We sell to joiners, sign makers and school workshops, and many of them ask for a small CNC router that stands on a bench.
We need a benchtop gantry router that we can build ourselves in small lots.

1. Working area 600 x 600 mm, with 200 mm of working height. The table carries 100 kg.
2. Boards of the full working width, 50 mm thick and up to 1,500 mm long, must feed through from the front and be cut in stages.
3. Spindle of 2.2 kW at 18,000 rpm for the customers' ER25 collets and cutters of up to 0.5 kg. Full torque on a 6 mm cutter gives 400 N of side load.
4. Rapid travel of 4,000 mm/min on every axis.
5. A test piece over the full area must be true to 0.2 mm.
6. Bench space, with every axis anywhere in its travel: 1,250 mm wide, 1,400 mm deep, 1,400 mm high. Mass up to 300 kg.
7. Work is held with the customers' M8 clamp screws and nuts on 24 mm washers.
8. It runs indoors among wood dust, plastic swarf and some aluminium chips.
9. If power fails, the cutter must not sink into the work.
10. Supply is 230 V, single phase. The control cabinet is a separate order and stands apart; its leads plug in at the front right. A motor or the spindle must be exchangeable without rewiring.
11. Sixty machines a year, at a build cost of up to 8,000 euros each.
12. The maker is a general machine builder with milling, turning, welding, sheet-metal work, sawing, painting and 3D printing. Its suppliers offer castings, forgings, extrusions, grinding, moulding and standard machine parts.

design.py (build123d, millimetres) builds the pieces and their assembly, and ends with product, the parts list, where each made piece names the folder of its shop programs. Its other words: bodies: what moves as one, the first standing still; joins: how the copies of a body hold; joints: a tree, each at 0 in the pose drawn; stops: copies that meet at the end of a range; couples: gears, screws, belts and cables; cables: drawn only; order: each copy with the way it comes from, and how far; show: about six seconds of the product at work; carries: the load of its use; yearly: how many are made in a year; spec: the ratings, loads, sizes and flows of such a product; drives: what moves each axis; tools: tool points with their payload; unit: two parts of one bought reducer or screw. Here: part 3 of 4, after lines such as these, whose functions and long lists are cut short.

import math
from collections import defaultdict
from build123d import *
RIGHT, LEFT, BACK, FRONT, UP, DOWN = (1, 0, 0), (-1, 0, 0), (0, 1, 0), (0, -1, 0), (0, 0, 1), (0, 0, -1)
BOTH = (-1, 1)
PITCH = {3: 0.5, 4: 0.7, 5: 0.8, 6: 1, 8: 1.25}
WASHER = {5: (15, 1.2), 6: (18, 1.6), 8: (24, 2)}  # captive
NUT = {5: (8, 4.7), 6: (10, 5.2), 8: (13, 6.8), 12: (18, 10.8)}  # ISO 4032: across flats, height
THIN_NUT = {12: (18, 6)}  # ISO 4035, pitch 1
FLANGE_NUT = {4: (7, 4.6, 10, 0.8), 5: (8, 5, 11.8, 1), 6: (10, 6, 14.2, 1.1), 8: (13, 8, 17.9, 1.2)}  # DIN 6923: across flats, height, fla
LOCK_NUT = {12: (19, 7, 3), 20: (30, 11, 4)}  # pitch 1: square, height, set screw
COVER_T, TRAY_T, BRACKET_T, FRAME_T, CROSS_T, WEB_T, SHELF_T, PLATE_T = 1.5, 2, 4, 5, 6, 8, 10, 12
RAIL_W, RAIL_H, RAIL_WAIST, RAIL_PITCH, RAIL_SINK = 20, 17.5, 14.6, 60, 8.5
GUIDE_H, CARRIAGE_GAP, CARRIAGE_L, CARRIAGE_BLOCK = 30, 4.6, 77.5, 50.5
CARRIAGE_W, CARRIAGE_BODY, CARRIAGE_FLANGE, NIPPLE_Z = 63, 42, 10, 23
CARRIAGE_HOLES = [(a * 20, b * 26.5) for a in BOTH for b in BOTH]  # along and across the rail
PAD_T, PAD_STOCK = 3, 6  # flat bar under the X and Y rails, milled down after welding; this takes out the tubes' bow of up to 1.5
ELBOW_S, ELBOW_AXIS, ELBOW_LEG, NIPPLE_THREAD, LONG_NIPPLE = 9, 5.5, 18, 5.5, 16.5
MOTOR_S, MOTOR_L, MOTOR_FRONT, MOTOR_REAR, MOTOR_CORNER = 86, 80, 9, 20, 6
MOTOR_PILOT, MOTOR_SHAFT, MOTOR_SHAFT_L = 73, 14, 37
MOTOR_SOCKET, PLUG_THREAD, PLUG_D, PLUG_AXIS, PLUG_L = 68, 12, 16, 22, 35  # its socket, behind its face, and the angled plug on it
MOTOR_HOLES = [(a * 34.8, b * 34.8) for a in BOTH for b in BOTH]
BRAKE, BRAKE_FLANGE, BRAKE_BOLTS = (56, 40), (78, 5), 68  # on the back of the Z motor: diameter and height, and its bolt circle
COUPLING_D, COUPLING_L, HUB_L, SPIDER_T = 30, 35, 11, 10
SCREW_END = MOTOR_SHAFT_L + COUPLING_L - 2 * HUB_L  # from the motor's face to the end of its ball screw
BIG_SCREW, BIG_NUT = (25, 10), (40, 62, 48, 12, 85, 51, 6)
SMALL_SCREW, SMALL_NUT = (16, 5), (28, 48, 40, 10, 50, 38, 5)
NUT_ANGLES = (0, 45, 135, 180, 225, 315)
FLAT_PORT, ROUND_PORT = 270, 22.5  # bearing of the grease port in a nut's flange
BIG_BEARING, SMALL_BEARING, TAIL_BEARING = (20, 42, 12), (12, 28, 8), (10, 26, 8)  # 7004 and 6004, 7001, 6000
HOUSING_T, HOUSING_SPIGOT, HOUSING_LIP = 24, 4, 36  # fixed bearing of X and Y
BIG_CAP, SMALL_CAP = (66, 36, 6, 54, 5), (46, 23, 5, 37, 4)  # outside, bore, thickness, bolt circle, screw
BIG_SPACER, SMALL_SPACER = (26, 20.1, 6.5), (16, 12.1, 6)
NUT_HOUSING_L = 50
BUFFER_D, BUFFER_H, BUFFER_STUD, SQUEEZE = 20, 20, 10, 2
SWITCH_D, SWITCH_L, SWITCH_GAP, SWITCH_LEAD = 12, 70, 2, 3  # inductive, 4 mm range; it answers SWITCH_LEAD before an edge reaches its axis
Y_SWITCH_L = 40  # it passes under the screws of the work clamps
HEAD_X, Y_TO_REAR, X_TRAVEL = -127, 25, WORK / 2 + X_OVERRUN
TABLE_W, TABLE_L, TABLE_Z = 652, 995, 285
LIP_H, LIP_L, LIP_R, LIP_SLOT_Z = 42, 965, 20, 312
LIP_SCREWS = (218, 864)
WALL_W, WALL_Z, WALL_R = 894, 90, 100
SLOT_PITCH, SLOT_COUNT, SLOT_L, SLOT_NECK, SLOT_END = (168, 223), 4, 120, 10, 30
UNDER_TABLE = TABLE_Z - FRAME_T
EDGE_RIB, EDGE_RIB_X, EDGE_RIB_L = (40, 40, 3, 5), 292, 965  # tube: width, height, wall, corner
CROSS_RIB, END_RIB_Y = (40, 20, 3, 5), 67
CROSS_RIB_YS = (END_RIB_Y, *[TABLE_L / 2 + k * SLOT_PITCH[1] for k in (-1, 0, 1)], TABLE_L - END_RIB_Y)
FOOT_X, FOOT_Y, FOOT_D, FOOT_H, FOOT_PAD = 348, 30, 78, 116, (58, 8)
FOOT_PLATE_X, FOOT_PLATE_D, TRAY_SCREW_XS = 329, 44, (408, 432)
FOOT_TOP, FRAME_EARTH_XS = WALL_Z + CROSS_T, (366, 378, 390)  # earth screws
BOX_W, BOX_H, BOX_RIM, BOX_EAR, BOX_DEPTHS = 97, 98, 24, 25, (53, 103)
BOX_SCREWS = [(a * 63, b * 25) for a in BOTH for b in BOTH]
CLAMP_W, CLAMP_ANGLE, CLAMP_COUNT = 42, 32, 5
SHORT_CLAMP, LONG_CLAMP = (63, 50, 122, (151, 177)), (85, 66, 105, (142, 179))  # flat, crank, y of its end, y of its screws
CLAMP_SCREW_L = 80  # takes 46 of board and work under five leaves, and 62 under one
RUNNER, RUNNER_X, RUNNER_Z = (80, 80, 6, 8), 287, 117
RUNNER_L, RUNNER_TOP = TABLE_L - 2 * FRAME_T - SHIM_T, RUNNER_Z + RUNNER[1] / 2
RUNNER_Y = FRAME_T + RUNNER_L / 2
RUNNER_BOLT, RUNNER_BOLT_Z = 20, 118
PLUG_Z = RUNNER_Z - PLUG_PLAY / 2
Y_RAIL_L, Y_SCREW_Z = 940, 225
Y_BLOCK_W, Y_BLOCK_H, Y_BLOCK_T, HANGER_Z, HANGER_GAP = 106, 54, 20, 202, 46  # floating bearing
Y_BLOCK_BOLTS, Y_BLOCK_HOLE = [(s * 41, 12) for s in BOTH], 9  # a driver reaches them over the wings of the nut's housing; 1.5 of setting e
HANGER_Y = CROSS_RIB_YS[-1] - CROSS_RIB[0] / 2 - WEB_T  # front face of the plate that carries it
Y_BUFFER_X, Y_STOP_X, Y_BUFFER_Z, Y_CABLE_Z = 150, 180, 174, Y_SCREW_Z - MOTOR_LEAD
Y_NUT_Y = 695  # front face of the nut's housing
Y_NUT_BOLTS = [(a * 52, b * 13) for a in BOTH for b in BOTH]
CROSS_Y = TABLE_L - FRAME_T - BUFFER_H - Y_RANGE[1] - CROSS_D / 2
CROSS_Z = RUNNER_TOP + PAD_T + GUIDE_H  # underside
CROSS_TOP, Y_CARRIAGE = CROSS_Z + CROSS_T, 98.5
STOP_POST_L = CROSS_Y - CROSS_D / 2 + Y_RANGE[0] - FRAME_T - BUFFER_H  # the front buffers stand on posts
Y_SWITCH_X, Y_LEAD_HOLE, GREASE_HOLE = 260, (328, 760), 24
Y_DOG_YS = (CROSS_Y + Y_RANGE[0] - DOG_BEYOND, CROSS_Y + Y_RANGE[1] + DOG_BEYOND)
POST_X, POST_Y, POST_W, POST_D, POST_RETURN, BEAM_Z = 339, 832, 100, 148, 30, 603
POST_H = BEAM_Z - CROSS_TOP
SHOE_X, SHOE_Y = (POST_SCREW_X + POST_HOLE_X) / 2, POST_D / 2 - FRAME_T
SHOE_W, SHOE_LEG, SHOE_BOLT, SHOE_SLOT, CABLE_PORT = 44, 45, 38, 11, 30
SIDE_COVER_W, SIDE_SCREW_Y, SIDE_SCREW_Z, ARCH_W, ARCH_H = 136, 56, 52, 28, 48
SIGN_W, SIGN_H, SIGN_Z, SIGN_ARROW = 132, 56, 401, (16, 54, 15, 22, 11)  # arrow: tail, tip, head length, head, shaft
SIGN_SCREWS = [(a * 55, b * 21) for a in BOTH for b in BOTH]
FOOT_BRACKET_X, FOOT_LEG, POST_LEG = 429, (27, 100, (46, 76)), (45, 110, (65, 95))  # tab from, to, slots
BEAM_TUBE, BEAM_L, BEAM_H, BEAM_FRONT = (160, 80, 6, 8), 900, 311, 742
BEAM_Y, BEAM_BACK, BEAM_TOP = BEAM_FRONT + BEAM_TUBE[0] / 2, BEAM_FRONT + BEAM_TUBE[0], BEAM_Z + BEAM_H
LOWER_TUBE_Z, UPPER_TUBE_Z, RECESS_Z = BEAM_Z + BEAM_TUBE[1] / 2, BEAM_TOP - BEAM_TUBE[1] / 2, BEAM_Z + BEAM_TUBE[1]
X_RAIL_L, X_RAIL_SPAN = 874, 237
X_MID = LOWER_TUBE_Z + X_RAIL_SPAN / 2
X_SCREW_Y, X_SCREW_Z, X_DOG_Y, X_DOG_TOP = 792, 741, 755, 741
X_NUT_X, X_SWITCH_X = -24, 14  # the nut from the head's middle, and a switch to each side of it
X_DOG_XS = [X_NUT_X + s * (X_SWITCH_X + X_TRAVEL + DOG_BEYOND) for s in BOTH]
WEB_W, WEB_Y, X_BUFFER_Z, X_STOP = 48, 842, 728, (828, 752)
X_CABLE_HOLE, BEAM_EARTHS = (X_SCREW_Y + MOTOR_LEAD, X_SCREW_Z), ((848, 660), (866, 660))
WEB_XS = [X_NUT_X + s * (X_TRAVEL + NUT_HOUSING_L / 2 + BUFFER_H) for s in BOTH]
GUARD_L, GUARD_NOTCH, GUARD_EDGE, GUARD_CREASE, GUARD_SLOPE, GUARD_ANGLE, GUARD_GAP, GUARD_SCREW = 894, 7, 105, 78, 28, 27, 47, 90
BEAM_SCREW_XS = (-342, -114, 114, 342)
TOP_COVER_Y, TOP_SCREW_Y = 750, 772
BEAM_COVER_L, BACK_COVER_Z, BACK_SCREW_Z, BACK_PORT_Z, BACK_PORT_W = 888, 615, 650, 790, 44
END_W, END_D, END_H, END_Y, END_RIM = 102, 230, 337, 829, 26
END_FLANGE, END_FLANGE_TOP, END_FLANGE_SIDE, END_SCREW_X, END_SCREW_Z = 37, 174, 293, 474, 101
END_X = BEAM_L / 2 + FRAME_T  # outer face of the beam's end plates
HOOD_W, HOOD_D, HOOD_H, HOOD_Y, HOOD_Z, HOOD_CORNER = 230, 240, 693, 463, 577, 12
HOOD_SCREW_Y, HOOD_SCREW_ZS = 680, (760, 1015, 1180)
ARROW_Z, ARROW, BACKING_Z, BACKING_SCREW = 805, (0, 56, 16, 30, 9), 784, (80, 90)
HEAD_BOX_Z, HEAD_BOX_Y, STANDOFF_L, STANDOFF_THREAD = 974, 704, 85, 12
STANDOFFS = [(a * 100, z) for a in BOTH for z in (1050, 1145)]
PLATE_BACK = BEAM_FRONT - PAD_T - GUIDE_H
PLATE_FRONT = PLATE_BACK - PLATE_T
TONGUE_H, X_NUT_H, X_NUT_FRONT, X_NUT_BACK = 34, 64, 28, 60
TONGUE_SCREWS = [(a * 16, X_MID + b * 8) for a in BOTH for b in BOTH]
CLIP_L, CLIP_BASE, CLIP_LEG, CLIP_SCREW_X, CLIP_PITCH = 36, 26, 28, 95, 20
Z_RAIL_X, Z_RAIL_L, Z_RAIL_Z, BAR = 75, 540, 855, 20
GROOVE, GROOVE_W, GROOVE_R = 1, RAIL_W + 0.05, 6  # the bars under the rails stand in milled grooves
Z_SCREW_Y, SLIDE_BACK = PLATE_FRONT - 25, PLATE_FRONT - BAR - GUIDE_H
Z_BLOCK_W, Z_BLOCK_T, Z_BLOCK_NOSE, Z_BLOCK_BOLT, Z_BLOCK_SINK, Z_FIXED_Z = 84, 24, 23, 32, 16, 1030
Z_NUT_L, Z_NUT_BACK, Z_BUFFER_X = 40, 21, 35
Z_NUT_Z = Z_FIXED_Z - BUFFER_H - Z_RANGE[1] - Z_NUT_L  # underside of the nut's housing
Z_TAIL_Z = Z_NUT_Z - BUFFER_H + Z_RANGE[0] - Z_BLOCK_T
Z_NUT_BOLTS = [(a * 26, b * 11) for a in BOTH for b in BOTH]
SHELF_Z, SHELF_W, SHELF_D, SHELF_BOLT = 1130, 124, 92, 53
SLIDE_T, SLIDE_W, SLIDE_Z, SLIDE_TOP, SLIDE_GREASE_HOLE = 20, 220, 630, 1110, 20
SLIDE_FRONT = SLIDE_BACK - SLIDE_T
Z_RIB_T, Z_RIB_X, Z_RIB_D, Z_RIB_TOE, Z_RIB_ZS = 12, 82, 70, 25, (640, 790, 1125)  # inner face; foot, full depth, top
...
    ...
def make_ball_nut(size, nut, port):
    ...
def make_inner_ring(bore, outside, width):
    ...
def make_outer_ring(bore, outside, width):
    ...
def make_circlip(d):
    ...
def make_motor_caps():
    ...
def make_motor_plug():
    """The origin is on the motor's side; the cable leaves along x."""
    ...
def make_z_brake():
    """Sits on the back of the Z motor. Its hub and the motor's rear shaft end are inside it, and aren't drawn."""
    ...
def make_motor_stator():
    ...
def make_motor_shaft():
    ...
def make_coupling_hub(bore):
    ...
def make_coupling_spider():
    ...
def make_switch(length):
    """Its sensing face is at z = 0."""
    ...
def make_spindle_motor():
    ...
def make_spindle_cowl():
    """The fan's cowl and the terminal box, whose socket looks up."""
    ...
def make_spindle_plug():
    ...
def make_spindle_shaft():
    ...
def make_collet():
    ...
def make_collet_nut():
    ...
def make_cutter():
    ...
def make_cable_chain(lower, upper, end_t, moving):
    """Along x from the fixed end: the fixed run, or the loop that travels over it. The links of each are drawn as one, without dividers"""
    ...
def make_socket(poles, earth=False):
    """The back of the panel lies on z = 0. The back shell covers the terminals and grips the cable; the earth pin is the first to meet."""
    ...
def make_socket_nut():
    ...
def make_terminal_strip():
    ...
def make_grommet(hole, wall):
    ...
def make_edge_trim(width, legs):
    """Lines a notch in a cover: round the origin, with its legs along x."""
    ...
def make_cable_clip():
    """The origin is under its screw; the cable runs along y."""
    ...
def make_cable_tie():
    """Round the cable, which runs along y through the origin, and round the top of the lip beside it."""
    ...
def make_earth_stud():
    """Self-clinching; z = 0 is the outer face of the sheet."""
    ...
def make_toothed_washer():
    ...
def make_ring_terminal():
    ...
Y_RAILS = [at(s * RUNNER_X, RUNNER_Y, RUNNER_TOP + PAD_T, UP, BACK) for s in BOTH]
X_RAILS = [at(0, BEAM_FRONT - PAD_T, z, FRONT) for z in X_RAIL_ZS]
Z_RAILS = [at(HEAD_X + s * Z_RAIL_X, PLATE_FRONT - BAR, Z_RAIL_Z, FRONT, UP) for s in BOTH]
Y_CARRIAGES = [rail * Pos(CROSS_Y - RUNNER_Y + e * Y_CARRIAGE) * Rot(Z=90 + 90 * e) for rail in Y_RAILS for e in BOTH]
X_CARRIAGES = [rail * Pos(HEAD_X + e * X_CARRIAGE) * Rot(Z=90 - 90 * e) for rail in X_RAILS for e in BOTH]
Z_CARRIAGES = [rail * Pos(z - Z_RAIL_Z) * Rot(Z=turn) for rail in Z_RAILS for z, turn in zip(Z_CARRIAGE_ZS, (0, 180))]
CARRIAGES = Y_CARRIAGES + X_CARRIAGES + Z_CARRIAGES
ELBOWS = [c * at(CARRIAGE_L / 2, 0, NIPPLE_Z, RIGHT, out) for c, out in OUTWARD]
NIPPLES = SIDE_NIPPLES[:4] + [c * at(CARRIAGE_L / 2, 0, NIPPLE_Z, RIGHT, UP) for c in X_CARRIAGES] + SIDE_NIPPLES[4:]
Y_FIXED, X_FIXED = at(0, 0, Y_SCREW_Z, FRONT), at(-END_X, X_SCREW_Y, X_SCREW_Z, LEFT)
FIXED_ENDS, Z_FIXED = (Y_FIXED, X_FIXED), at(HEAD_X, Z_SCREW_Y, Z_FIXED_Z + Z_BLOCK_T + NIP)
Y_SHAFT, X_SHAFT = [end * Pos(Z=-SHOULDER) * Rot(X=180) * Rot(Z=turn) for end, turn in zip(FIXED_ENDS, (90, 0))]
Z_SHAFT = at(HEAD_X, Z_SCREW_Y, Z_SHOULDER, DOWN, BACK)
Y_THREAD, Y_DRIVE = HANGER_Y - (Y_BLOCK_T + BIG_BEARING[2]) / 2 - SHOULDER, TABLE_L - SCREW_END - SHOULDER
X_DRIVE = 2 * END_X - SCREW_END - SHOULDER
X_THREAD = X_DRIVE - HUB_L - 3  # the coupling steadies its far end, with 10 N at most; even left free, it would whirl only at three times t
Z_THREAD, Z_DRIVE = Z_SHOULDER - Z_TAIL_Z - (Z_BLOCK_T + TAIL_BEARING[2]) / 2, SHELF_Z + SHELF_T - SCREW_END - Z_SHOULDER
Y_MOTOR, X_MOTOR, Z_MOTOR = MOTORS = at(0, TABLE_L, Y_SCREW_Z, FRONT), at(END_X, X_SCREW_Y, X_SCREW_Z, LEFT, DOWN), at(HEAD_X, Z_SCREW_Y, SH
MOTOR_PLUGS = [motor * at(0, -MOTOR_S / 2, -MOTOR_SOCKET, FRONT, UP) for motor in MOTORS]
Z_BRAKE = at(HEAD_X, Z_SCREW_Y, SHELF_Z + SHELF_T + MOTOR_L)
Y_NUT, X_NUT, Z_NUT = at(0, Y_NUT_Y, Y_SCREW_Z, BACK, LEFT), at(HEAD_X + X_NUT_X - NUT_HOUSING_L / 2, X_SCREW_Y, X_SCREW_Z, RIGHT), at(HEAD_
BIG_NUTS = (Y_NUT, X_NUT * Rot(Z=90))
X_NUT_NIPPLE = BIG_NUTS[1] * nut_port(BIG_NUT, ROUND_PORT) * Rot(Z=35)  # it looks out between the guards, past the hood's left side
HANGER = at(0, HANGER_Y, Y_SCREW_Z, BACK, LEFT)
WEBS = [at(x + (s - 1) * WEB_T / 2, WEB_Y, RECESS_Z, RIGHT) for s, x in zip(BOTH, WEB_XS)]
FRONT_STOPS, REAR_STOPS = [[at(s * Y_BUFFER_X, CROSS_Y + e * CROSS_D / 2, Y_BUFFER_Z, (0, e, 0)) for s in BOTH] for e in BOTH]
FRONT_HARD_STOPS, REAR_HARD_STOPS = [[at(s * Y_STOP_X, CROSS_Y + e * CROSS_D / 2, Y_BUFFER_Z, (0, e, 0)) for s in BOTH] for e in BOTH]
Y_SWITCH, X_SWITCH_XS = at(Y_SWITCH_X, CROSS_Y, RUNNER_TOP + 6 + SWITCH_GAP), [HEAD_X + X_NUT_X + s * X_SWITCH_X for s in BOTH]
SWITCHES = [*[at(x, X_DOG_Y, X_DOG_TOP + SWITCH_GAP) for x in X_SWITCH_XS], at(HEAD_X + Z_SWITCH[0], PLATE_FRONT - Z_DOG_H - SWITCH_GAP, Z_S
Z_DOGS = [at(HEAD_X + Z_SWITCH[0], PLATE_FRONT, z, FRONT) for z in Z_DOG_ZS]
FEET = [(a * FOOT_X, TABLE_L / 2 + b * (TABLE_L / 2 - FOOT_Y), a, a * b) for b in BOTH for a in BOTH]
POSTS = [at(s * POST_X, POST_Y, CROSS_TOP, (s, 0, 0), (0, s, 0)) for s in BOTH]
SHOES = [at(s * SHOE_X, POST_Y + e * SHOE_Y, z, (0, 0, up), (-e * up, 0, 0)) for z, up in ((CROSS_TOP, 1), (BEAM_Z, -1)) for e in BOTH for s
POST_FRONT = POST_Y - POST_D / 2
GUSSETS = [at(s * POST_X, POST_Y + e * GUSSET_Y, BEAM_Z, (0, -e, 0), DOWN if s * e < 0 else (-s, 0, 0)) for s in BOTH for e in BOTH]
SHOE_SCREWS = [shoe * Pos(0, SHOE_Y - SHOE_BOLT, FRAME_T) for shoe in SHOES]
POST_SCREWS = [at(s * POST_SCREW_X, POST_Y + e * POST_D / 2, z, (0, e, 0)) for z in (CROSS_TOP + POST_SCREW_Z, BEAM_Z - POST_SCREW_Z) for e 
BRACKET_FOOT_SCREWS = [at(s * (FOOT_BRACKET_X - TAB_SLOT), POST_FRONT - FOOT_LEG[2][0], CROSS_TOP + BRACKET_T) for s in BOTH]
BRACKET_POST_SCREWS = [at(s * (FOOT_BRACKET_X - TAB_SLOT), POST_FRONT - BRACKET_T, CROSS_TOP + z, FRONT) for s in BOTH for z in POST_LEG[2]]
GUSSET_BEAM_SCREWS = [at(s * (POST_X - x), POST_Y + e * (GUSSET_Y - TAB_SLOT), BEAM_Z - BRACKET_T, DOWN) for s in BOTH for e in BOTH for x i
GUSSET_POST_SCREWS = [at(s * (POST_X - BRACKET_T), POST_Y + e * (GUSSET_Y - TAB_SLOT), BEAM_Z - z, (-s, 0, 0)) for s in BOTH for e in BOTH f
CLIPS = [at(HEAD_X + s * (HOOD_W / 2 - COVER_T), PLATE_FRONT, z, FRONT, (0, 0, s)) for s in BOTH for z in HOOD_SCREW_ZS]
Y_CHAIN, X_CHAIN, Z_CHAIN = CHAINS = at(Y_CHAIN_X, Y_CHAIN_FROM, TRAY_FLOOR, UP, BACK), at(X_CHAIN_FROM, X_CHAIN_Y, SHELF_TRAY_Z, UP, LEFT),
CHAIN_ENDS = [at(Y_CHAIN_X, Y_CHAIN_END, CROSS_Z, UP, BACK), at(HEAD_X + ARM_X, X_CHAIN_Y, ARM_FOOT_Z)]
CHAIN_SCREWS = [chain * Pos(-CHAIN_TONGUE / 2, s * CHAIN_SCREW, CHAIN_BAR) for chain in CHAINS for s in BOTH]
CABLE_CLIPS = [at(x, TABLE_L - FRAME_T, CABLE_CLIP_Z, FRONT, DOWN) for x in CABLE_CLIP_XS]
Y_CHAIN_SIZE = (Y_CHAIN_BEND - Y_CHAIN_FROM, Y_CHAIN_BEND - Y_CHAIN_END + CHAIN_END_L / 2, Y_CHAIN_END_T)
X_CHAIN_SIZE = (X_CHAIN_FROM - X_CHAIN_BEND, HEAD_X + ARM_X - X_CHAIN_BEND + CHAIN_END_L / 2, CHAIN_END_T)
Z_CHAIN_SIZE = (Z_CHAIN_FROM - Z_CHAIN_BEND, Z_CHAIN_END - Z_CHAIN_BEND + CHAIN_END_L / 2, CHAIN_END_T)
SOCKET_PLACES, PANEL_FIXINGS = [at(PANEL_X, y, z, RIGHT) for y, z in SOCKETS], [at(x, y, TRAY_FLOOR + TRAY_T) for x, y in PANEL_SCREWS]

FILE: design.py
EARTH_STUD = at(HEAD_X + HOOD_EARTH[0], HOOD_EARTH[1], HOOD_Z + HOOD_H, DOWN)
EARTHS = [*[at(x, FOOT_Y, FOOT_TOP, UP, BACK) for x in FRAME_EARTH_XS], *[at(END_X, y, z, RIGHT, UP) for y, z in BEAM_EARTHS],
          *[at(HEAD_X + x, PLATE_BACK, z, BACK, way) for (x, z), way in zip(HEAD_EARTHS, (RIGHT, UP))], EARTH_STUD * Pos(Z=COVER_T)]
LUGS = [earth * Pos(Z=LUG_T) for earth in EARTHS]
BACKING_SCREWS = [at(HEAD_X + a * BACKING_SCREW[0], HOOD_Y, BACKING_Z + b * BACKING_SCREW[1], FRONT) for a in BOTH for b in BOTH]
SPINDLE = at(HEAD_X, SPINDLE_Y, SPINDLE_Z)
SPINDLE_PLUG = SPINDLE * Pos(SPINDLE_SOCKET)
CLAMP_X, CLAMP_SHIFT = 1.5 * SLOT_PITCH[0], BRACKET_T * math.tan(math.radians(CLAMP_ANGLE / 2))
CLAMP_BOLTS = [(s * CLAMP_X, y) for s, clamp in zip(BOTH, (SHORT_CLAMP, LONG_CLAMP)) for y in clamp[3]]
HEAD_BOX_BACK = PLATE_BACK + STANDOFF_L + COVER_T


def spread(place, spots, z=0, way=UP):
    """Places at the (x, y) spots of another place."""
    return [place * at(x, y, z, way) for x, y in spots]

def behind(screws, grip):
    """The places of their nuts."""
    return [screw * at(0, 0, -grip, DOWN) for screw in screws]


def stack(x, clamp):
    return [at(x, clamp[2] + (CLAMP_COUNT - 1 - k) * CLAMP_SHIFT, TABLE_Z + k * BRACKET_T) for k in range(CLAMP_COUNT)]


if __name__ == "__main__":
    m4x12, m5x8, m5x12, m5x20, m6x12, m6x16, m6x20, m6x25, m6x30, m8x20 = [make_screw(*size) for size in ((4, 12), (5, 8), (5, 12), (5, 20), (6, 12), (6, 16), (6, 20), (6, 25), (6, 30), (8, 20))]
    cover_screw, m6_nut, m8_nut, hard_stop = make_screw(5, 10, washer=True), make_nut(6), make_flange_nut(8), make_standoff(BUFFER_H - SQUEEZE)

    def copies(piece, places):
        return [place * piece for place in places]

    assembly = Compound(children=[
        # Base
        *copies(make_runner(), [at(s * RUNNER_X, RUNNER_Y, RUNNER_Z, UP, (s, 0, 0)) for s in BOTH]),  # Runner
        *copies(make_runner_plug(), [at(s * RUNNER_X, RUNNER_Y + e * RUNNER_L / 2, PLUG_Z, (0, -e, 0), (e, 0, 0)) for s in BOTH for e in BOTH]),  # Runner plug
        *copies(make_runner_shim(), [at(s * RUNNER_X, TABLE_L - FRAME_T, RUNNER_BOLT_Z, FRONT) for s in BOTH]),  # Runner shim
        at(0, TABLE_L / 2, UNDER_TABLE) * make_table(),  # Table-1
        *copies(make_edge_rib(), [at(s * EDGE_RIB_X, TABLE_L / 2, UNDER_TABLE - EDGE_RIB[1] / 2) for s in BOTH]),  # Edge rib
        *copies(make_cross_rib(), [at(0, y, UNDER_TABLE - CROSS_RIB[1] / 2) for y in CROSS_RIB_YS]),  # Cross rib
        HANGER * make_bearing_hanger(),  # Bearing hanger-1
        *copies(make_foot_plate(), [at(x, y, WALL_Z if flip < 0 else FOOT_TOP, (0, 0, -flip), (a, 0, 0)) for x, y, a, flip in FEET]),  # Foot plate
        *copies(make_screw(8, 20, washer=True), [at(a * RUNNER_X + b * RUNNER_BOLT, y, RUNNER_BOLT_Z, way) for y, way in ((0, FRONT), (TABLE_L, BACK)) for a in BOTH for b in BOTH]),  # Runner screw
        *copies(make_foot(), [at(x, y, 0) for x, y, *_ in FEET]),  # Levelling foot
        *copies(make_foot_pad(), [at(x, y, 0) for x, y, *_ in FEET]),  # Foot pad
        *copies(make_nut(12), [at(x, y, z, way) for z, way in ((WALL_Z, DOWN), (FOOT_TOP, UP)) for x, y, *_ in FEET]),  # Foot nut
        at(0, -BOX_DEPTHS[0], Y_SCREW_Z, BACK, LEFT) * make_bearing_cover(),  # Bearing cover-1
        at(0, TABLE_L + BOX_DEPTHS[1], Y_SCREW_Z, FRONT) * make_motor_cover(),  # Motor cover-1
        *copies(cover_screw, spread(Y_FIXED, BOX_SCREWS, COVER_T) + spread(Y_MOTOR, BOX_SCREWS, -COVER_T, DOWN)),  # Cover screw
        *copies(m6x12, [at(TABLE_W / 2 - FRAME_T, y, LIP_SLOT_Z, LEFT) for y in LIP_SCREWS]),  # Lip screw
        *copies(m6_nut, [at(TABLE_W / 2, y, LIP_SLOT_Z, RIGHT) for y in LIP_SCREWS]),  # Lip nut
        *copies(make_short_clamp(), stack(-CLAMP_X, SHORT_CLAMP)),  # Short clamp
        *copies(make_long_clamp(), stack(CLAMP_X, LONG_CLAMP)),  # Long clamp
        *copies(make_screw(8, CLAMP_SCREW_L), [at(x, y, TABLE_Z + CLAMP_COUNT * BRACKET_T) for x, y in CLAMP_BOLTS]),  # Clamp screw
        *copies(make_nut(8, washer=True), [at(x, y, UNDER_TABLE, DOWN) for x, y in CLAMP_BOLTS]),  # Clamp nut
        # Guides, in the order Y, X, Z
        *copies(make_rail(Y_RAIL_L), Y_RAILS),  # Y rail
        *copies(make_rail(X_RAIL_L), X_RAILS),  # X rail
        *copies(make_rail(Z_RAIL_L), Z_RAILS),  # Z rail
        *copies(make_y_rail_pad(), [rail * Pos(Z=-PAD_T) for rail in Y_RAILS]),  # Y rail pad
        *copies(make_x_rail_pad(), [rail * Pos(Z=-PAD_T) for rail in X_RAILS]),  # X rail pad
        *copies(make_rail_bar(), [rail * Pos(Z=-BAR - GROOVE) for rail in Z_RAILS]),  # Rail bar
        *copies(m5x20, [rail * Pos(x, 0, RAIL_H - RAIL_SINK) for rail in Y_RAILS for x in rail_holes(Y_RAIL_L)]),  # Y rail screw
        *copies(m5x20, [rail * Pos(x, 0, RAIL_H - RAIL_SINK) for rail in X_RAILS for x in rail_holes(X_RAIL_L)]),  # X rail screw
        *copies(make_screw(5, 40), [rail * Pos(x, 0, RAIL_H - RAIL_SINK) for rail in Z_RAILS for x in rail_holes(Z_RAIL_L)]),  # Z rail screw
        *copies(make_carriage(), CARRIAGES),  # Carriage
        *copies(make_carriage_seals(), CARRIAGES),  # Carriage seals
        *copies(make_grease_elbow(), ELBOWS),  # Grease elbow
        *copies(make_grease_nipple(), NIPPLES),  # Grease nipple
        *copies(m6x16, [p for c in Y_CARRIAGES for p in spread(c, CARRIAGE_HOLES, GUIDE_H + CROSS_T)]),  # Y carriage screw
        *copies(m6x20, [p for c in X_CARRIAGES for p in spread(c, CARRIAGE_HOLES, GUIDE_H + PLATE_T)]),  # X carriage screw
        *copies(m6x30, [p for c in Z_CARRIAGES for p in spread(c, CARRIAGE_HOLES, GUIDE_H + SLIDE_T)]),  # Z carriage screw
        # Drives, in the order Y, X, Z
        Y_SHAFT * make_ball_screw(BIG_SCREW, Y_THREAD, BIG_BEARING, BIG_SPACER, (MOTOR_SHAFT, Y_DRIVE), BIG_BEARING),  # Y ball screw-1
        X_SHAFT * make_ball_screw(BIG_SCREW, X_THREAD, BIG_BEARING, BIG_SPACER, (MOTOR_SHAFT, X_DRIVE)),  # X ball screw-1
        Z_SHAFT * make_ball_screw(SMALL_SCREW, Z_THREAD, SMALL_BEARING, SMALL_SPACER, (TAIL_BEARING[0], Z_DRIVE), TAIL_BEARING, True),  # Z ball screw-1
        BIG_NUTS[0] * make_ball_nut(BIG_SCREW, BIG_NUT, FLAT_PORT),  # Y ball nut-1
        BIG_NUTS[1] * make_ball_nut(BIG_SCREW, BIG_NUT, ROUND_PORT),  # X ball nut-1
        Z_NUT * make_ball_nut(SMALL_SCREW, SMALL_NUT, FLAT_PORT),  # Z ball nut-1
        *copies(make_grease_nipple(0, LONG_NIPPLE, 0, LONG_NIPPLE), [Y_NUT * nut_port(BIG_NUT, FLAT_PORT), Z_NUT * nut_port(SMALL_NUT, FLAT_PORT)]),  # Long nipple
        X_NUT_NIPPLE * make_grease_nipple(90, 12.5, 8, 4.5),  # X nut nipple-1
        Y_NUT * make_y_nut_housing(),  # Y nut housing-1
        X_NUT * make_x_nut_bracket(),  # X nut bracket-1
        Z_NUT * make_z_nut_housing(),  # Z nut housing-1
        *copies(m6x25, [p for nut in BIG_NUTS for p in spread(nut, circle_of(BIG_NUT[5], NUT_ANGLES), -BIG_NUT[3], DOWN)]),  # Ball nut screw
        *copies(m5x20, spread(Z_NUT, circle_of(SMALL_NUT[5], NUT_ANGLES), -SMALL_NUT[3], DOWN)),  # Z nut screw
        *copies(m8x20, spread(at(0, Y_NUT_Y + NUT_HOUSING_L / 2, CROSS_Z, DOWN), Y_NUT_BOLTS)),  # Y housing screw
        *copies(m6x16, [at(HEAD_X + X_NUT_X + x, PLATE_FRONT + 6, z, FRONT) for x, z in TONGUE_SCREWS]),  # Tongue screw
        *copies(m6x30, spread(at(HEAD_X, SLIDE_BACK, Z_NUT_Z + Z_NUT_L / 2, FRONT), Z_NUT_BOLTS, SLIDE_T)),  # Slide screw
        *copies(make_bearing_housing(), FIXED_ENDS),  # Bearing housing
        *copies(make_screw(6, 40), [p for end in FIXED_ENDS for p in spread(end, MOTOR_HOLES, HOUSING_T)]),  # Housing screw
        *copies(make_flange_nut(6), [p for end in FIXED_ENDS for p in spread(end, MOTOR_HOLES, -FRAME_T, DOWN)]),  # Housing nut
        *copies(make_outer_ring(*BIG_BEARING), [shaft * Pos(Z=-k * BIG_BEARING[2]) for shaft in (Y_SHAFT, X_SHAFT) for k in (2, 1)]),  # Fixed bearing outer ring
        *copies(make_inner_ring(*BIG_BEARING), [shaft * Pos(Z=-k * BIG_BEARING[2]) for shaft in (Y_SHAFT, X_SHAFT) for k in (2, 1)]),  # Fixed bearing inner ring
        *copies(make_bearing_cap(), (Y_SHAFT, X_SHAFT)),  # Bearing cap
        *copies(make_screw(5, 16), [p for shaft in (Y_SHAFT, X_SHAFT) for p in spread(shaft, circle_of(BIG_CAP[3]), BIG_CAP[2])]),  # Cap screw
        *copies(make_bearing_spacer(), [shaft * at(0, 0, -2 * BIG_BEARING[2], DOWN) for shaft in (Y_SHAFT, X_SHAFT)]),  # Bearing spacer
        *copies(make_lock_nut(20), [shaft * at(0, 0, -2 * BIG_BEARING[2] - BIG_SPACER[2], DOWN) for shaft in (Y_SHAFT, X_SHAFT)]),  # Lock nut
        at(0, HANGER_Y, Y_SCREW_Z, FRONT) * make_y_bearing_block(),  # Y bearing block-1
        *copies(make_screw(6, 30, washer=True), spread(at(0, HANGER_Y, Y_SCREW_Z, FRONT), Y_BLOCK_BOLTS, Y_BLOCK_T)),  # Hanger screw
        Y_SHAFT * Pos(Z=Y_THREAD) * make_outer_ring(*BIG_BEARING),  # Y floating outer ring-1
        Y_SHAFT * Pos(Z=Y_THREAD) * make_inner_ring(*BIG_BEARING),  # Y floating inner ring-1
        Y_SHAFT * Pos(Z=Y_THREAD + BIG_BEARING[2]) * make_circlip(20),  # Y circlip-1
        at(HEAD_X, Z_SCREW_Y, Z_FIXED_Z) * make_z_fixed_block(),  # Z fixed block-1
        at(HEAD_X, Z_SCREW_Y, Z_TAIL_Z) * make_z_floating_block(),  # Z floating block-1
        *copies(make_screw(8, 40), [at(HEAD_X + s * Z_BLOCK_BOLT, Z_SCREW_Y - Z_BLOCK_NOSE + Z_BLOCK_SINK, z + Z_BLOCK_T / 2, FRONT) for z in (Z_FIXED_Z, Z_TAIL_Z) for s in BOTH]),  # Block screw
        *copies(make_outer_ring(*SMALL_BEARING), [Z_SHAFT * Pos(Z=-k * SMALL_BEARING[2]) for k in (1, 2)]),  # Z bearing outer ring
        *copies(make_inner_ring(*SMALL_BEARING), [Z_SHAFT * Pos(Z=-k * SMALL_BEARING[2]) for k in (1, 2)]),  # Z bearing inner ring
        Z_FIXED * make_z_bearing_cap(),  # Z bearing cap-1
        *copies(m4x12, spread(Z_FIXED, circle_of(SMALL_CAP[3]), SMALL_CAP[2])),  # Z cap screw
        Z_FIXED * make_z_bearing_spacer(),  # Z bearing spacer-1
        Z_FIXED * Pos(Z=SMALL_SPACER[2]) * make_lock_nut(12),  # Z lock nut-1
        Z_SHAFT * Pos(Z=Z_THREAD) * make_outer_ring(*TAIL_BEARING),  # Z floating outer ring-1
        Z_SHAFT * Pos(Z=Z_THREAD) * make_inner_ring(*TAIL_BEARING),  # Z floating inner ring-1
        Z_SHAFT * Pos(Z=Z_THREAD + TAIL_BEARING[2]) * make_circlip(10),  # Z circlip-1
        *copies(make_motor_caps(), MOTORS),  # Motor caps
        *copies(make_motor_stator(), MOTORS),  # Motor stator
        *copies(make_motor_shaft(), MOTORS),  # Motor shaft
        *copies(make_motor_plug(), MOTOR_PLUGS),  # Motor plug
        *copies(m6x25, [p for motor in (Y_MOTOR, X_MOTOR) for p in spread(motor, MOTOR_HOLES, -MOTOR_FRONT, DOWN)]),  # Motor screw
        *copies(make_flange_nut(6), [p for motor in (Y_MOTOR, X_MOTOR) for p in spread(motor, MOTOR_HOLES, FRAME_T)]),  # Motor nut
        *copies(m6x16, spread(Z_MOTOR, MOTOR_HOLES, -MOTOR_FRONT, DOWN)),  # Z motor screw
        Z_BRAKE * make_z_brake(),  # Z brake-1
        *copies(m4x12, spread(Z_BRAKE, circle_of(BRAKE_BOLTS), BRAKE_FLANGE[1])),  # Brake screw
        *copies(make_coupling_hub(MOTOR_SHAFT), [motor * Pos(Z=MOTOR_SHAFT_L - HUB_L) for motor in MOTORS]),  # Motor hub
        *copies(make_coupling_spider(), [motor * Pos(Z=(MOTOR_SHAFT_L + SCREW_END) / 2) for motor in MOTORS]),  # Coupling spider
        *copies(make_key(MOTOR_SHAFT), [Y_SHAFT * key_place(MOTOR_SHAFT, Y_DRIVE), X_SHAFT * key_place(MOTOR_SHAFT, X_DRIVE)]),  # Screw key
        Z_SHAFT * key_place(TAIL_BEARING[0], Z_DRIVE, True) * make_key(TAIL_BEARING[0]),  # Z screw key-1
        *copies(make_coupling_hub(MOTOR_SHAFT), [Y_SHAFT * Pos(Z=Y_DRIVE - HUB_L), X_SHAFT * Pos(Z=X_DRIVE - HUB_L)]),  # Screw hub
        Z_SHAFT * Pos(Z=HUB_L - Z_DRIVE) * Rot(Y=180) * make_coupling_hub(TAIL_BEARING[0]),  # Z screw hub-1
        *copies(make_standoff(STOP_POST_L), FRONT_STOPS + FRONT_HARD_STOPS),  # Stop post
        *copies(make_buffer(), [stop * Pos(Z=STOP_POST_L) for stop in FRONT_STOPS] + REAR_STOPS),  # Buffer
        *copies(make_buffer(), [at(x, WEB_Y, X_BUFFER_Z, (-s, 0, 0)) for s, x in zip(BOTH, WEB_XS)]),  # Buffer
        *copies(make_buffer(), [Z_NUT * at(-Z_BUFFER_X, 0, 0, DOWN), Z_NUT * at(Z_BUFFER_X, 0, Z_NUT_L)]),  # Buffer
        *copies(hard_stop, [at(x, *X_STOP, (-s, 0, 0)) for s, x in zip(BOTH, WEB_XS)]),  # Hard stop
        *copies(hard_stop, [Z_NUT * at(Z_BUFFER_X, 0, 0, DOWN), Z_NUT * at(-Z_BUFFER_X, 0, Z_NUT_L)]),  # Hard stop
        *copies(hard_stop, [stop * Pos(Z=STOP_POST_L) for stop in FRONT_HARD_STOPS] + REAR_HARD_STOPS),  # Hard stop
        Y_SWITCH * make_switch(Y_SWITCH_L),  # Y limit switch-1
        *copies(make_switch(SWITCH_L), SWITCHES),  # Limit switch
        *copies(make_nut(12, THIN_NUT), [*[at(x, X_DOG_Y, X_MID + TONGUE_H / 2) for x in X_SWITCH_XS], at(HEAD_X + Z_SWITCH[0], SLIDE_FRONT, Z_SWITCH[1], FRONT), at(Y_SWITCH_X, CROSS_Y, CROSS_TOP)]),  # Switch nut
        *copies(m6x12, [at(Y_SWITCH_X, y, RUNNER_TOP) for y in Y_DOG_YS]),  # Y switch dog
        *copies(make_screw(6, 60), [at(x, X_DOG_Y, X_DOG_TOP - 6) for x in X_DOG_XS]),  # X switch dog
        *copies(m6x16, [dog * Pos(Z=NUT[6][1]) for dog in Z_DOGS]),  # Z switch dog
        *copies(m6_nut, [at(x, X_DOG_Y, RECESS_Z) for x in X_DOG_XS] + Z_DOGS),  # Dog nut
        # Gantry
        at(0, CROSS_Y, CROSS_Z) * make_crossmember(),  # Crossmember-1
        *copies(make_shoe(), SHOES),  # Shoe
        *copies(m8x20, SHOE_SCREWS),  # Shoe screw
        *copies(m8_nut, behind(SHOE_SCREWS[:4], FRAME_T + CROSS_T)),  # Shoe nut
        *copies(make_upright(), POSTS),  # Upright
        *copies(m8x20, POST_SCREWS),  # Upright screw
        *copies(m8_nut, behind(POST_SCREWS, 2 * FRAME_T)),  # Upright nut
        at(-FOOT_BRACKET_X, POST_FRONT, CROSS_TOP, RIGHT, UP) * make_left_foot_bracket(),  # Left foot bracket-1
        at(FOOT_BRACKET_X, POST_FRONT, CROSS_TOP, LEFT, FRONT) * make_right_foot_bracket(),  # Right foot bracket-1
        *copies(m8x20, BRACKET_FOOT_SCREWS + BRACKET_POST_SCREWS),  # Bracket screw
        *copies(m8_nut, behind(BRACKET_FOOT_SCREWS, BRACKET_T + CROSS_T) + behind(BRACKET_POST_SCREWS, BRACKET_T + FRAME_T)),  # Bracket nut
        *copies(make_gusset(), GUSSETS),  # Gusset
        *copies(m8x20, GUSSET_BEAM_SCREWS + GUSSET_POST_SCREWS),  # Gusset screw
        *copies(m8_nut, behind(GUSSET_POST_SCREWS, BRACKET_T + FRAME_T)),  # Gusset nut
        *copies(make_upright_cover(), [post * Pos(Z=POST_W) for post in POSTS]),  # Upright cover
        *copies(cover_screw, [post * Pos(s * SIDE_SCREW_Y, y, POST_W + COVER_T) for post in POSTS for s in BOTH for y in (SIDE_SCREW_Z, POST_H - SIDE_SCREW_Z)]),  # Cover screw
        *copies(make_direction_plate(), [post * Pos(0, SIGN_Z - CROSS_TOP, -COVER_T) for post in POSTS]),  # Direction plate
        *copies(m5x8, [p for post in POSTS for p in spread(post * Pos(Y=SIGN_Z - CROSS_TOP), SIGN_SCREWS, -COVER_T, DOWN)]),  # Plate screw
        at(0, BEAM_Y, LOWER_TUBE_Z) * make_lower_beam_tube(),  # Lower beam tube-1
        at(0, BEAM_Y, UPPER_TUBE_Z) * make_upper_beam_tube(),  # Upper beam tube-1
        *copies(make_nut_plate(), [at(0, POST_Y, BEAM_Z + BEAM_TUBE[2], UP, (s, 0, 0)) for s in BOTH]),  # Nut plate
        *copies(make_beam_web(), WEBS),  # Beam web
        at(-BEAM_L / 2, END_Y, X_MID, LEFT, FRONT) * make_left_beam_end(),  # Left beam end-1
        at(BEAM_L / 2, END_Y, X_MID, RIGHT) * make_right_beam_end(),  # Right beam end-1
        *copies(make_screw_guard(), [at(0, BEAM_FRONT, X_MID + s * GUARD_SCREW, FRONT, (-s, 0, 0)) for s in BOTH]),  # Screw guard
        *copies(cover_screw, [at(x, BEAM_FRONT - COVER_T, X_MID + s * GUARD_SCREW, FRONT) for s in BOTH for x in BEAM_SCREW_XS]),  # Guard screw
        at(0, BEAM_BACK, BEAM_TOP) * make_beam_cover(),  # Beam cover-1
        *copies(cover_screw, [at(x, TOP_SCREW_Y, BEAM_TOP + COVER_T) for x in BEAM_SCREW_XS]),  # Beam cover screw
        *copies(cover_screw, [at(x, BEAM_BACK + COVER_T + TRAY_T, BACK_SCREW_Z, BACK) for x in BEAM_SCREW_XS]),  # Beam cover screw
        *copies(make_end_cover(), [at(s * (END_X + END_W), END_Y, X_MID, (-s, 0, 0)) for s in BOTH]),  # End cover
        *copies(cover_screw, [at(s * END_SCREW_X, END_Y + e * END_D / 2, X_MID + f * END_SCREW_Z, (0, e, 0)) for e in BOTH for s in BOTH for f in BOTH]),  # Cover screw
        # Head
        at(HEAD_X, PLATE_BACK, X_MID, FRONT) * make_head_plate(),  # Head plate-1
        at(HEAD_X, Z_SCREW_Y, SHELF_Z) * make_motor_shelf(),  # Motor shelf-1
        *copies(m6x20, [at(HEAD_X + s * SHELF_BOLT, PLATE_FRONT + PLATE_T / 2, SHELF_Z + SHELF_T) for s in BOTH]),  # Shelf screw
        *copies(make_hood_clip(), CLIPS),  # Hood clip
        *copies(m5x12, [at(HEAD_X + s * CLIP_SCREW_X, PLATE_FRONT - FRAME_T, z + e * CLIP_PITCH / 2, FRONT) for s in BOTH for z in HOOD_SCREW_ZS for e in BOTH]),  # Clip screw
        at(HEAD_X, HOOD_Y, HOOD_Z, BACK, LEFT) * make_hood(),  # Hood-1
        at(HEAD_X + HOOD_W / 2 - COVER_T, HOOD_Y, HOOD_Z, RIGHT) * make_hood_side(),  # Hood side-1
        at(HEAD_X, HOOD_Y + COVER_T, BACKING_Z, BACK) * make_hood_backing(),  # Hood backing-1
        *copies(make_screw(5, 10), BACKING_SCREWS),  # Backing screw
        *copies(make_flange_nut(5), behind(BACKING_SCREWS, 2 * COVER_T)),  # Backing nut
        *copies(cover_screw, [at(HEAD_X + s * HOOD_W / 2, HOOD_SCREW_Y, z, (s, 0, 0)) for s in BOTH for z in HOOD_SCREW_ZS]),  # Hood screw
        *copies(make_standoff(STANDOFF_L), [at(HEAD_X + x, PLATE_BACK, z, BACK) for x, z in STANDOFFS]),  # Standoff
        at(HEAD_X, HEAD_BOX_BACK, (HEAD_BOX_Z + HOOD_Z + HOOD_H) / 2, FRONT) * make_head_box(),  # Head box-1
        *copies(m6x12, [at(HEAD_X + x, HEAD_BOX_BACK, z, BACK) for x, z in STANDOFFS]),  # Head box screw

        # Z slide and spindle
        at(HEAD_X, SLIDE_BACK, SLIDE_Z, FRONT) * make_z_slide(),  # Z slide-1
        *copies(make_z_rib(), [at(HEAD_X + x, SLIDE_FRONT, SLIDE_Z, LEFT, FRONT) for x in (-Z_RIB_X, Z_RIB_X + Z_RIB_T)]),  # Z rib
        *copies(m6x25, [at(HEAD_X + x, SLIDE_BACK - Z_RIB_SINK, z, BACK) for x, z in Z_RIB_SCREWS]),  # Rib screw
        SPINDLE * make_spindle_motor(),  # Spindle motor-1
        SPINDLE * make_spindle_cowl(),  # Spindle cowl-1
        SPINDLE * make_spindle_shaft(),  # Spindle shaft-1
        SPINDLE_PLUG * make_spindle_plug(),  # Spindle plug-1
        *copies(make_screw(8, 25), [SPINDLE * at(x, SPINDLE_AXIS - SPINDLE_FOOT[1], z, FRONT) for x, z in SPINDLE_BOLTS]),  # Spindle screw
        SPINDLE * make_collet(),  # Collet-1
        SPINDLE * make_collet_nut(),  # Collet nut-1
        SPINDLE * Pos(Z=-CUTTER_OUT) * make_cutter(),  # Cutter-1
        # Cable ways
        at(TRAY_X, 0, TRAY_FLOOR - TRAY_T) * make_y_chain_tray(),  # Y chain tray-1
        at(0, BEAM_BACK + COVER_T, SHELF_TRAY_Z - TRAY_T) * make_x_chain_tray(),  # X chain tray-1
        *copies(m6x12, [at(x, y, FOOT_TOP + TRAY_T) for y in (FOOT_Y, TABLE_L - FOOT_Y) for x in TRAY_SCREW_XS]),  # Tray screw
        Y_CHAIN * make_cable_chain(*Y_CHAIN_SIZE, False),  # Y chain run-1
        Y_CHAIN * make_cable_chain(*Y_CHAIN_SIZE, True),  # Y chain loop-1
        X_CHAIN * make_cable_chain(*X_CHAIN_SIZE, False),  # X chain run-1
        X_CHAIN * make_cable_chain(*X_CHAIN_SIZE, True),  # X chain loop-1
        Z_CHAIN * make_cable_chain(*Z_CHAIN_SIZE, False),  # Z chain run-1
        Z_CHAIN * make_cable_chain(*Z_CHAIN_SIZE, True),  # Z chain loop-1
        *copies(m4x12, CHAIN_SCREWS),  # Chain screw
        *copies(make_flange_nut(4), behind(CHAIN_SCREWS[:4], CHAIN_BAR + TRAY_T) + behind(CHAIN_SCREWS[4:], CHAIN_BAR + BRACKET_T)),  # Chain nut
        *copies(make_screw(4, 10), [end * Pos(s * CHAIN_END_PITCH / 2, 0, t) for end, t in zip(CHAIN_ENDS, (CROSS_T, FRAME_T)) for s in BOTH]),  # Chain end screw
        *copies(make_screw(4, 16), [at(HEAD_X - Z_RIB_X - Z_RIB_T, Z_CHAIN_Y, Z_CHAIN_END + s * CHAIN_END_PITCH / 2, LEFT) for s in BOTH]),  # Z chain end screw
        at(HEAD_X + Z_CHAIN_X, PLATE_FRONT, Z_BRACKET_Z, RIGHT, UP) * make_z_chain_bracket(),  # Z chain bracket-1
        *copies(m5x12, [at(HEAD_X + Z_CHAIN_X + Z_BRACKET_SCREW[0], PLATE_FRONT - BRACKET_T, Z_BRACKET_Z + s * Z_BRACKET_SCREW[1], FRONT) for s in BOTH]),  # Chain bracket screw
        *copies(make_cable_tie(), [at(TIED[0], y, TIED[1]) for y in TIE_YS]),  # Cable tie
        *copies(make_cable_clip(), CABLE_CLIPS),  # Cable clip
        *copies(m5x8, [clip * Pos(Z=3) for clip in CABLE_CLIPS]),  # Cable clip screw
        at(HEAD_X + ARM_X, PLATE_BACK, ARM_Z) * make_chain_arm(),  # Chain arm-1
        *copies(m6x12, [at(HEAD_X + ARM_X + s * ARM_SCREW[0], PLATE_BACK + FRAME_T, ARM_Z + ARM_SCREW[1], BACK) for s in BOTH]),  # Arm screw
        at(HEAD_X, PLATE_BACK, STRIP_Z, BACK, LEFT) * make_terminal_strip(),  # Terminal strip-1
        *copies(make_screw(3, 16), [at(HEAD_X + s * STRIP_SCREW, PLATE_BACK + 8, STRIP_Z, BACK) for s in BOTH]),  # Strip screw
        at(PANEL_X, 0, TRAY_FLOOR, RIGHT) * make_socket_panel(),  # Socket panel-1
        *copies(m6x12, PANEL_FIXINGS),  # Panel screw
        *copies(make_flange_nut(6), behind(PANEL_FIXINGS, 2 * TRAY_T)),  # Panel nut
        SOCKET_PLACES[0] * make_socket(3, earth=True),  # Spindle socket-1
        SOCKET_PLACES[1] * make_socket(7),  # Switch socket-1
        *copies(make_socket(4), SOCKET_PLACES[2:]),  # Motor socket
        *copies(make_socket_nut(), [socket * Pos(Z=TRAY_T) for socket in SOCKET_PLACES]),  # Socket nut
        *copies(make_toothed_washer(), EARTHS),  # Toothed washer
        *copies(make_ring_terminal(), LUGS),  # Ring terminal
        *copies(m5x8, [earth * Pos(Z=2 * LUG_T) for earth in EARTHS[:-1]]),  # Earth screw
        EARTH_STUD * make_earth_stud(),  # Earth stud-1
        EARTHS[-1] * Pos(Z=2 * LUG_T) * make_nut(5),  # Earth nut-1
        *copies(make_grommet(CABLE_PORT, BEAM_TUBE[2]), [at(SHOE_X, POST_Y, BEAM_Z), at(SHOE_X, POST_Y, RECESS_Z, DOWN)]),  # Beam grommet
        at(POST_X + POST_W, POST_Y, CROSS_TOP + ARCH_H - ARCH_W / 2, RIGHT, DOWN) * make_edge_trim(ARCH_W, ARCH_H - ARCH_W / 2 - 2),  # Arch trim-1
        at(SHOE_X, BEAM_BACK, BACK_PORT_Z, BACK) * make_edge_trim(BACK_PORT_W, BEAM_COVER_L / 2 - SHOE_X - 2),  # Port trim-1
        *copies(make_grommet(MOTOR_HOLE, FRAME_T), [at(0, TABLE_L, Y_CABLE_Z, FRONT), at(END_X, *X_CABLE_HOLE, LEFT)]),  # Motor lead grommet
        at(*Y_LEAD_HOLE, CROSS_Z) * make_grommet(LEAD_HOLE, CROSS_T),  # Switch lead grommet-1
        *copies(make_grommet(LEAD_HOLE, PLATE_T), [at(HEAD_X + x, PLATE_BACK, z, FRONT) for x, z in HEAD_PORTS]),  # Head grommet
    ])


# Pieces

GREY, YELLOW = "#474b54 paint", "#f2ab12 paint"
STEEL, SHEET, ALUMINIUM = "mild steel S235", "steel DC01", "aluminium 6061-T6"


def made(material, finish, *names):
    return {name: {"folder": name.lower().replace(" ", "_"), "material": material, "finish": finish} for name in names}


def standard(size, *names):
    return {name: {"bought": size, "finish": "zinc steel"} for name in names}


def bought(name, material, finish, grams, *threads):
    return {"bought": name, "material": material, "finish": finish, "grams": grams, **({"threads": list(threads)} if threads else {})}


def thread(male, d, pitch, z0, z1, x=0, y=0):
    return {"male": male, "d": d, "pitch": pitch, "from": [x, y, z0], "to": [x, y, z1]}


def washered(d, length, grams):
    return bought(f"socket cap screw M{d}x{length} with captive washer {WASHER[d][0]}", "steel", "zinc steel", grams, thread(True, d, PITCH[d], 0, WASHER[d][1] - length))


def flange_nuts(d, grams, *names):
    return dict.fromkeys(names, bought(f"serrated flange nut M{d}, class 8, zinc plated", "steel, class 8", "zinc steel", grams, thread(False, d, PITCH[d], 0, FLANGE_NUT[d][1])))


def lock_nut(d, grams):
    square, height, screw = LOCK_NUT[d]
    return bought(f"bearing lock nut M{d} x 1, {square} square, with set screw M{screw} and brass pad", "steel C45", "blackened steel", grams, thread(False, d, 1, 0, height))


def standoff(length):
    return bought(f"hexagon standoff M6 x {length:g}, male and female", "steel", "zinc steel", round(0.65 * length), thread(True, 6, 1, 0, -8), thread(False, 6, 1, length, length - STANDOFF_THREAD))


def socket(insert):
    name = f"round panel inlet socket M20 x 1 with back shell and cable clamp, IP67, keyed, {insert}"
    return {**bought(name, "zinc alloy, nickel plated", "nickel", 26, thread(True, SOCKET_D, 1, 0, 13)), "inside": "black plastic"}


def thread_at(place, male, d, pitch, z0, z1):
    return {**thread(male, d, pitch, 0, 0), "from": list((place * Pos(Z=z0)).position), "to": list((place * Pos(Z=z1)).position)}


def ball_screw(axis, size, length, fixed, spacer, port, grams):
    name, start = f"ball screw and preloaded nut {size[0]} x {size[1]}, C7, thread {length:.0f} long, ends machined and keyed, grease port M6", -2 * fixed[2] - spacer[2]
    return {f"{axis} ball screw": bought(name, "bearing steel", "bright steel", grams[0], thread(True, fixed[0], 1, start + 1, start - LOCK_NUT[fixed[0]][1] - 3)),
            f"{axis} ball nut": bought(name, "bearing steel", "grey steel", grams[1], thread_at(port, False, 6, 1, 0, -7.5))}


def grease_nipple(form, grams):
    return bought(f"grease nipple M6, DIN 71412 {form}", "zinc steel", "zinc steel", grams, thread(True, 6, 1, -NIPPLE_THREAD, 0))


def switch(length, grams):
    name = f"inductive proximity switch M12 x 1, {length} long, flush, 4 mm on steel, PNP NC, 24 V 10 mA, screened lead for drag chains"
    return bought(name, "brass, nickel plated", "nickel", grams, thread(True, SWITCH_D, 1, 0, length - 3))


def cable_chain(axis, lower, upper, end_t, grams):
    name = f"cable drag chain 17 x {CHAIN_W - 2 * CHAIN_CHEEK}, radius {CHAIN_R:g}, {lower + upper + math.pi * CHAIN_R:.0f} long, with dividers and end brackets"
    inserts = [thread(False, 4, PITCH[4], CHAIN_LOOP + end_t, CHAIN_LOOP, lower - upper + (CHAIN_END_L + s * CHAIN_END_PITCH) / 2) for s in BOTH]
    return {f"{axis} chain run": bought(name, "PA6", "black plastic", grams[0]), f"{axis} chain loop": bought(name, "PA6", "black plastic", grams[1], *inserts)}


def bearing(piece, name, grams):
    return {f"{piece} outer ring": bought(name, "bearing steel", "ground steel", 0.7 * grams), f"{piece} inner ring": bought(name, "bearing steel", "ground steel", 0.3 * grams)}


STEPPER = "NEMA stepper motor 34, 86 x 80, keyed shaft 14, 4.5 N m, 48 V 5.5 A, with a socket M12, T-coded"
CARRIAGE = "profile rail carriage 20, flanged, light preload, 17.8 kN"
COUPLING = "jaw coupling 30 x 35, clamp hubs with keyways, 12.5 N m"
SPINDLE_UNIT = "router spindle motor 2.2 kW, 220 V 8 A, 300 Hz, 18000 rpm, ER25, fan cooled, with a thermal switch and a socket M23"
FOOT = "levelling foot M12 x 75, steel base 78 with rubber pad, 800 kg"
PIECES = {
    **made(STEEL, GREY, "Table", "Edge rib", "Cross rib", "Foot plate", "Runner", "Runner plug", "Bearing hanger", "Crossmember", "Shoe", "Y rail pad", "X rail pad",
           "Lower beam tube", "Upper beam tube", "Left beam end", "Right beam end", "Nut plate", "Beam web", "Head plate", "Motor shelf", "Hood clip", "Chain arm", "Z chain bracket"),
    **made(STEEL, YELLOW, "Upright", "Left foot bracket", "Right foot bracket", "Gusset", "Short clamp", "Long clamp"),
    **made(SHEET, GREY, "Bearing cover", "Motor cover", "Direction plate", "Hood", "Hood side", "Y chain tray", "X chain tray", "Socket panel"),
    **made(SHEET, YELLOW, "Upright cover", "Screw guard", "Beam cover", "End cover", "Hood backing", "Head box"),
    **made(STEEL, "blackened steel", "Rail bar", "Bearing cap", "Z bearing cap"),
    **made(SHEET, "blackened steel", "Runner shim"),
    **made("steel C45", "blackened steel", "Bearing spacer", "Z bearing spacer"),
    **made(ALUMINIUM, "aluminium", "Bearing housing", "Y bearing block", "Y nut housing", "X nut bracket", "Z nut housing", "Z fixed block", "Z floating block", "Z slide", "Z rib"),
    **{f"{axis} rail": bought(f"profile rail 20, {length} long", "bearing steel", "ground steel", round(2.21 * length)) for axis, length in zip("YXZ", (Y_RAIL_L, X_RAIL_L, Z_RAIL_L))},
    "Carriage": bought(CARRIAGE, "bearing steel", "ground steel", 375, *[thread(False, 6, 1, GUIDE_H, GUIDE_H - CARRIAGE_FLANGE, x, y) for x, y in CARRIAGE_HOLES]),
    "Carriage seals": bought(CARRIAGE, "acetal (POM)", "#9c1f2b plastic", 23, thread_at(at(CARRIAGE_L / 2, 0, NIPPLE_Z, RIGHT), False, 6, 1, 0, -8)),
    "Grease elbow": bought("banjo elbow M6 for the grease port of a rail carriage", "brass, nickel plated", "nickel", 14,
                           thread(True, 6, 1, -NIPPLE_THREAD, 0), thread_at(at(ELBOW_LEG, 0, ELBOW_AXIS, RIGHT), False, 6, 1, 0, -8)),
    "Grease nipple": grease_nipple("B, 45 degrees", 6.1), "X nut nipple": grease_nipple("C, 90 degrees", 8.3), "Long nipple": grease_nipple("A, straight, long body", 11),
    **ball_screw("Y", BIG_SCREW, Y_THREAD, BIG_BEARING, BIG_SPACER, nut_port(BIG_NUT, FLAT_PORT), (3300, 572)),
    **ball_screw("X", BIG_SCREW, X_THREAD, BIG_BEARING, BIG_SPACER, nut_port(BIG_NUT, ROUND_PORT), (3050, 572)),
    **ball_screw("Z", SMALL_SCREW, Z_THREAD, SMALL_BEARING, SMALL_SPACER, nut_port(SMALL_NUT, FLAT_PORT), (540, 220)),
    **bearing("Fixed bearing", "angular contact ball bearing 7004 2RS, 20 x 42 x 12, for pairing", 68),
    **bearing("Z bearing", "angular contact ball bearing 7001 2RS, 12 x 28 x 8, for pairing", 21),
    "Y floating outer ring": {"bought": "BEARING 6004"}, "Y floating inner ring": {"bought": "BEARING 6004"},
    "Z floating outer ring": {"bought": "BEARING 6000"}, "Z floating inner ring": {"bought": "BEARING 6000"},
    "Y circlip": bought("shaft circlip DIN 471 20 x 1.2, groove 19 x 1.3", "spring steel", "blackened steel", 1.3),
    "Z circlip": bought("shaft circlip DIN 471 10 x 1, groove 9.6 x 1.1", "spring steel", "blackened steel", 0.43),
    "Screw key": bought("parallel key DIN6885 A 5 x 5 x 12, steel C45", "steel C45", "bright steel", 2.1),
    "Z screw key": bought("parallel key DIN6885 A 3 x 3 x 10, steel C45", "steel C45", "bright steel", 0.66),
    "Motor caps": bought(STEPPER, "die-cast aluminium", "black paint", 375, thread_at(at(0, -MOTOR_S / 2, -MOTOR_SOCKET, FRONT), True, PLUG_THREAD, 1, 2, 10),
                         *[thread(False, 4, PITCH[4], -MOTOR_L, 10 - MOTOR_L, x, y) for x, y in circle_of(BRAKE_BOLTS)]),
    "Z brake": bought("spring-applied brake 2 N m, 24 V 11 W, with varistor and lead, for a rear shaft end that the Z motor is ordered with", "steel", "black paint", 600),
    "Motor stator": bought(STEPPER, "laminated steel", "black paint", 1877),
    "Motor shaft": bought(STEPPER, "stainless steel 303", "ground steel", 48),
    "Motor plug": bought("angled plug M12, T-coded, 4 poles, 63 V 12 A, screw terminals", "PA6", "black plastic", 22, thread(False, PLUG_THREAD, 1, 2, 10)),
    **dict.fromkeys(("Motor hub", "Screw hub", "Z screw hub"), bought(COUPLING, "aluminium", "aluminium", 22)),
    "Coupling spider": bought(COUPLING, "TPU", "#c0202c plastic", 5),
    "Spindle motor": bought(SPINDLE_UNIT, "aluminium", "aluminium", 6000),
    "Spindle cowl": bought(SPINDLE_UNIT, "aluminium", "black paint", 400, thread_at(Pos(SPINDLE_SOCKET), True, SPINDLE_PLUG_THREAD, 1, 3, 14)),
    "Spindle plug": bought("round plug M23, keyed, 3 poles, earth and 2 signal pins, 630 V 20 A, seal for two cables", "zinc alloy, nickel plated", "nickel", 110, thread(False, SPINDLE_PLUG_THREAD, 1, 3, 14)),
    "Spindle shaft": bought(SPINDLE_UNIT, "alloy steel", "ground steel", 590, thread(True, 32, 1.5, 9, 26)),
    "Collet": bought("ER25 spring collet, 6 mm", "spring steel", "ground steel", 75),
    "Collet nut": bought("ER25 collet nut M32 x 1.5", "alloy steel", "blackened steel", 110, thread(False, 32, 1.5, 6, 22)),
    "Cutter": bought("HSS end mill 6 x 75, two flutes", "tool steel", "ground steel", 15),
    "Limit switch": switch(SWITCH_L, 35), "Y limit switch": switch(Y_SWITCH_L, 22),
    "Buffer": bought("rubber buffer with stud 20 x 20, M6 x 10", "rubber", "black rubber", 12, thread(True, 6, 1, 0, -BUFFER_STUD)),
    "Levelling foot": bought(FOOT, "steel", "chrome", 330, thread(True, 12, 1.75, 41, FOOT_H)),
    "Foot pad": bought(FOOT, "rubber", "black rubber", 25),
    **cable_chain("Y", *Y_CHAIN_SIZE, (140, 105)),
    **cable_chain("X", *X_CHAIN_SIZE, (165, 135)),
    **cable_chain("Z", *Z_CHAIN_SIZE, (85, 140)),
    "Terminal strip": bought("plug-in terminal strip, keyed, 12 poles, 2.5 mm2, 450 V, 24 A", "PA6", "white plastic", 28),
    "Spindle socket": socket("3 poles and earth, 500 V 15 A"), "Switch socket": socket("7 poles, 250 V 5 A"), "Motor socket": socket("4 poles, 250 V 10 A"),
    "Cable clip": bought("P clip for a cable of 7, hole for M5", "PA6", "black plastic", 1),
    "Cable tie": {**bought("cable tie 3.6 x 140, nylon, 180 N", "pa66", "natural white nylon", 0.71), "flexible": True},
    **{f"{name} trim": bought(f"self-adhesive rubber edge trim for sheet of 1.5, cut to {length}", "rubber", "black rubber", round(0.018 * length, 1)) for name, length in (("Arch", 108), ("Port", 183))},
    "Socket nut": bought("panel nut M20 x 1", "brass, nickel plated", "nickel", 2.4, thread(False, SOCKET_D, 1, 0, 2)),
    "Toothed washer": bought("toothed lock washer DIN 6797 A, M5", "spring steel", "zinc steel", 0.3),
    "Ring terminal": bought("crimp ring terminal M5 for 2.5 mm2", "copper, tin plated", "tin", 1.4),
    **{f"{name} grommet": bought(f"open rubber grommet for a hole of {hole} in a wall of {wall}", "rubber", "black rubber", round(0.0075 * (hole - 2) * (wall + 6), 1))
       for name, hole, wall in (("Beam", CABLE_PORT, BEAM_TUBE[2]), ("Motor lead", MOTOR_HOLE, FRAME_T), ("Switch lead", LEAD_HOLE, CROSS_T), ("Head", LEAD_HOLE, PLATE_T))},
    "Standoff": standoff(STANDOFF_L), "Stop post": standoff(STOP_POST_L), "Hard stop": standoff(BUFFER_H - SQUEEZE),
    "Lock nut": lock_nut(20, 48), "Z lock nut": lock_nut(12, 13),
    # Screws are of class 8.8. Those in tapped holes and plain nuts are set with medium thread locker, except the earth screws and those of the work clamps.
    **dict.fromkeys(("Cover screw", "Guard screw", "Beam cover screw", "Hood screw"), washered(5, 10, 4.4)),
    "Hanger screw": washered(6, 30, 11),
    "Runner screw": washered(8, 20, 20),
    "Clamp screw": bought(f"socket cap screw M8x{CLAMP_SCREW_L}, threaded to the head", "steel", "zinc steel", 33, thread(True, 8, PITCH[8], 0, -CLAMP_SCREW_L)),
    "Clamp nut": bought("hexagon nut M8 with captive washer 24", "steel", "zinc steel", 11, thread(False, 8, 1.25, 2, 8.8)),
    **standard("ISO4762 M3x16", "Strip screw"),
    **standard("ISO4762 M4x10", "Chain end screw"),
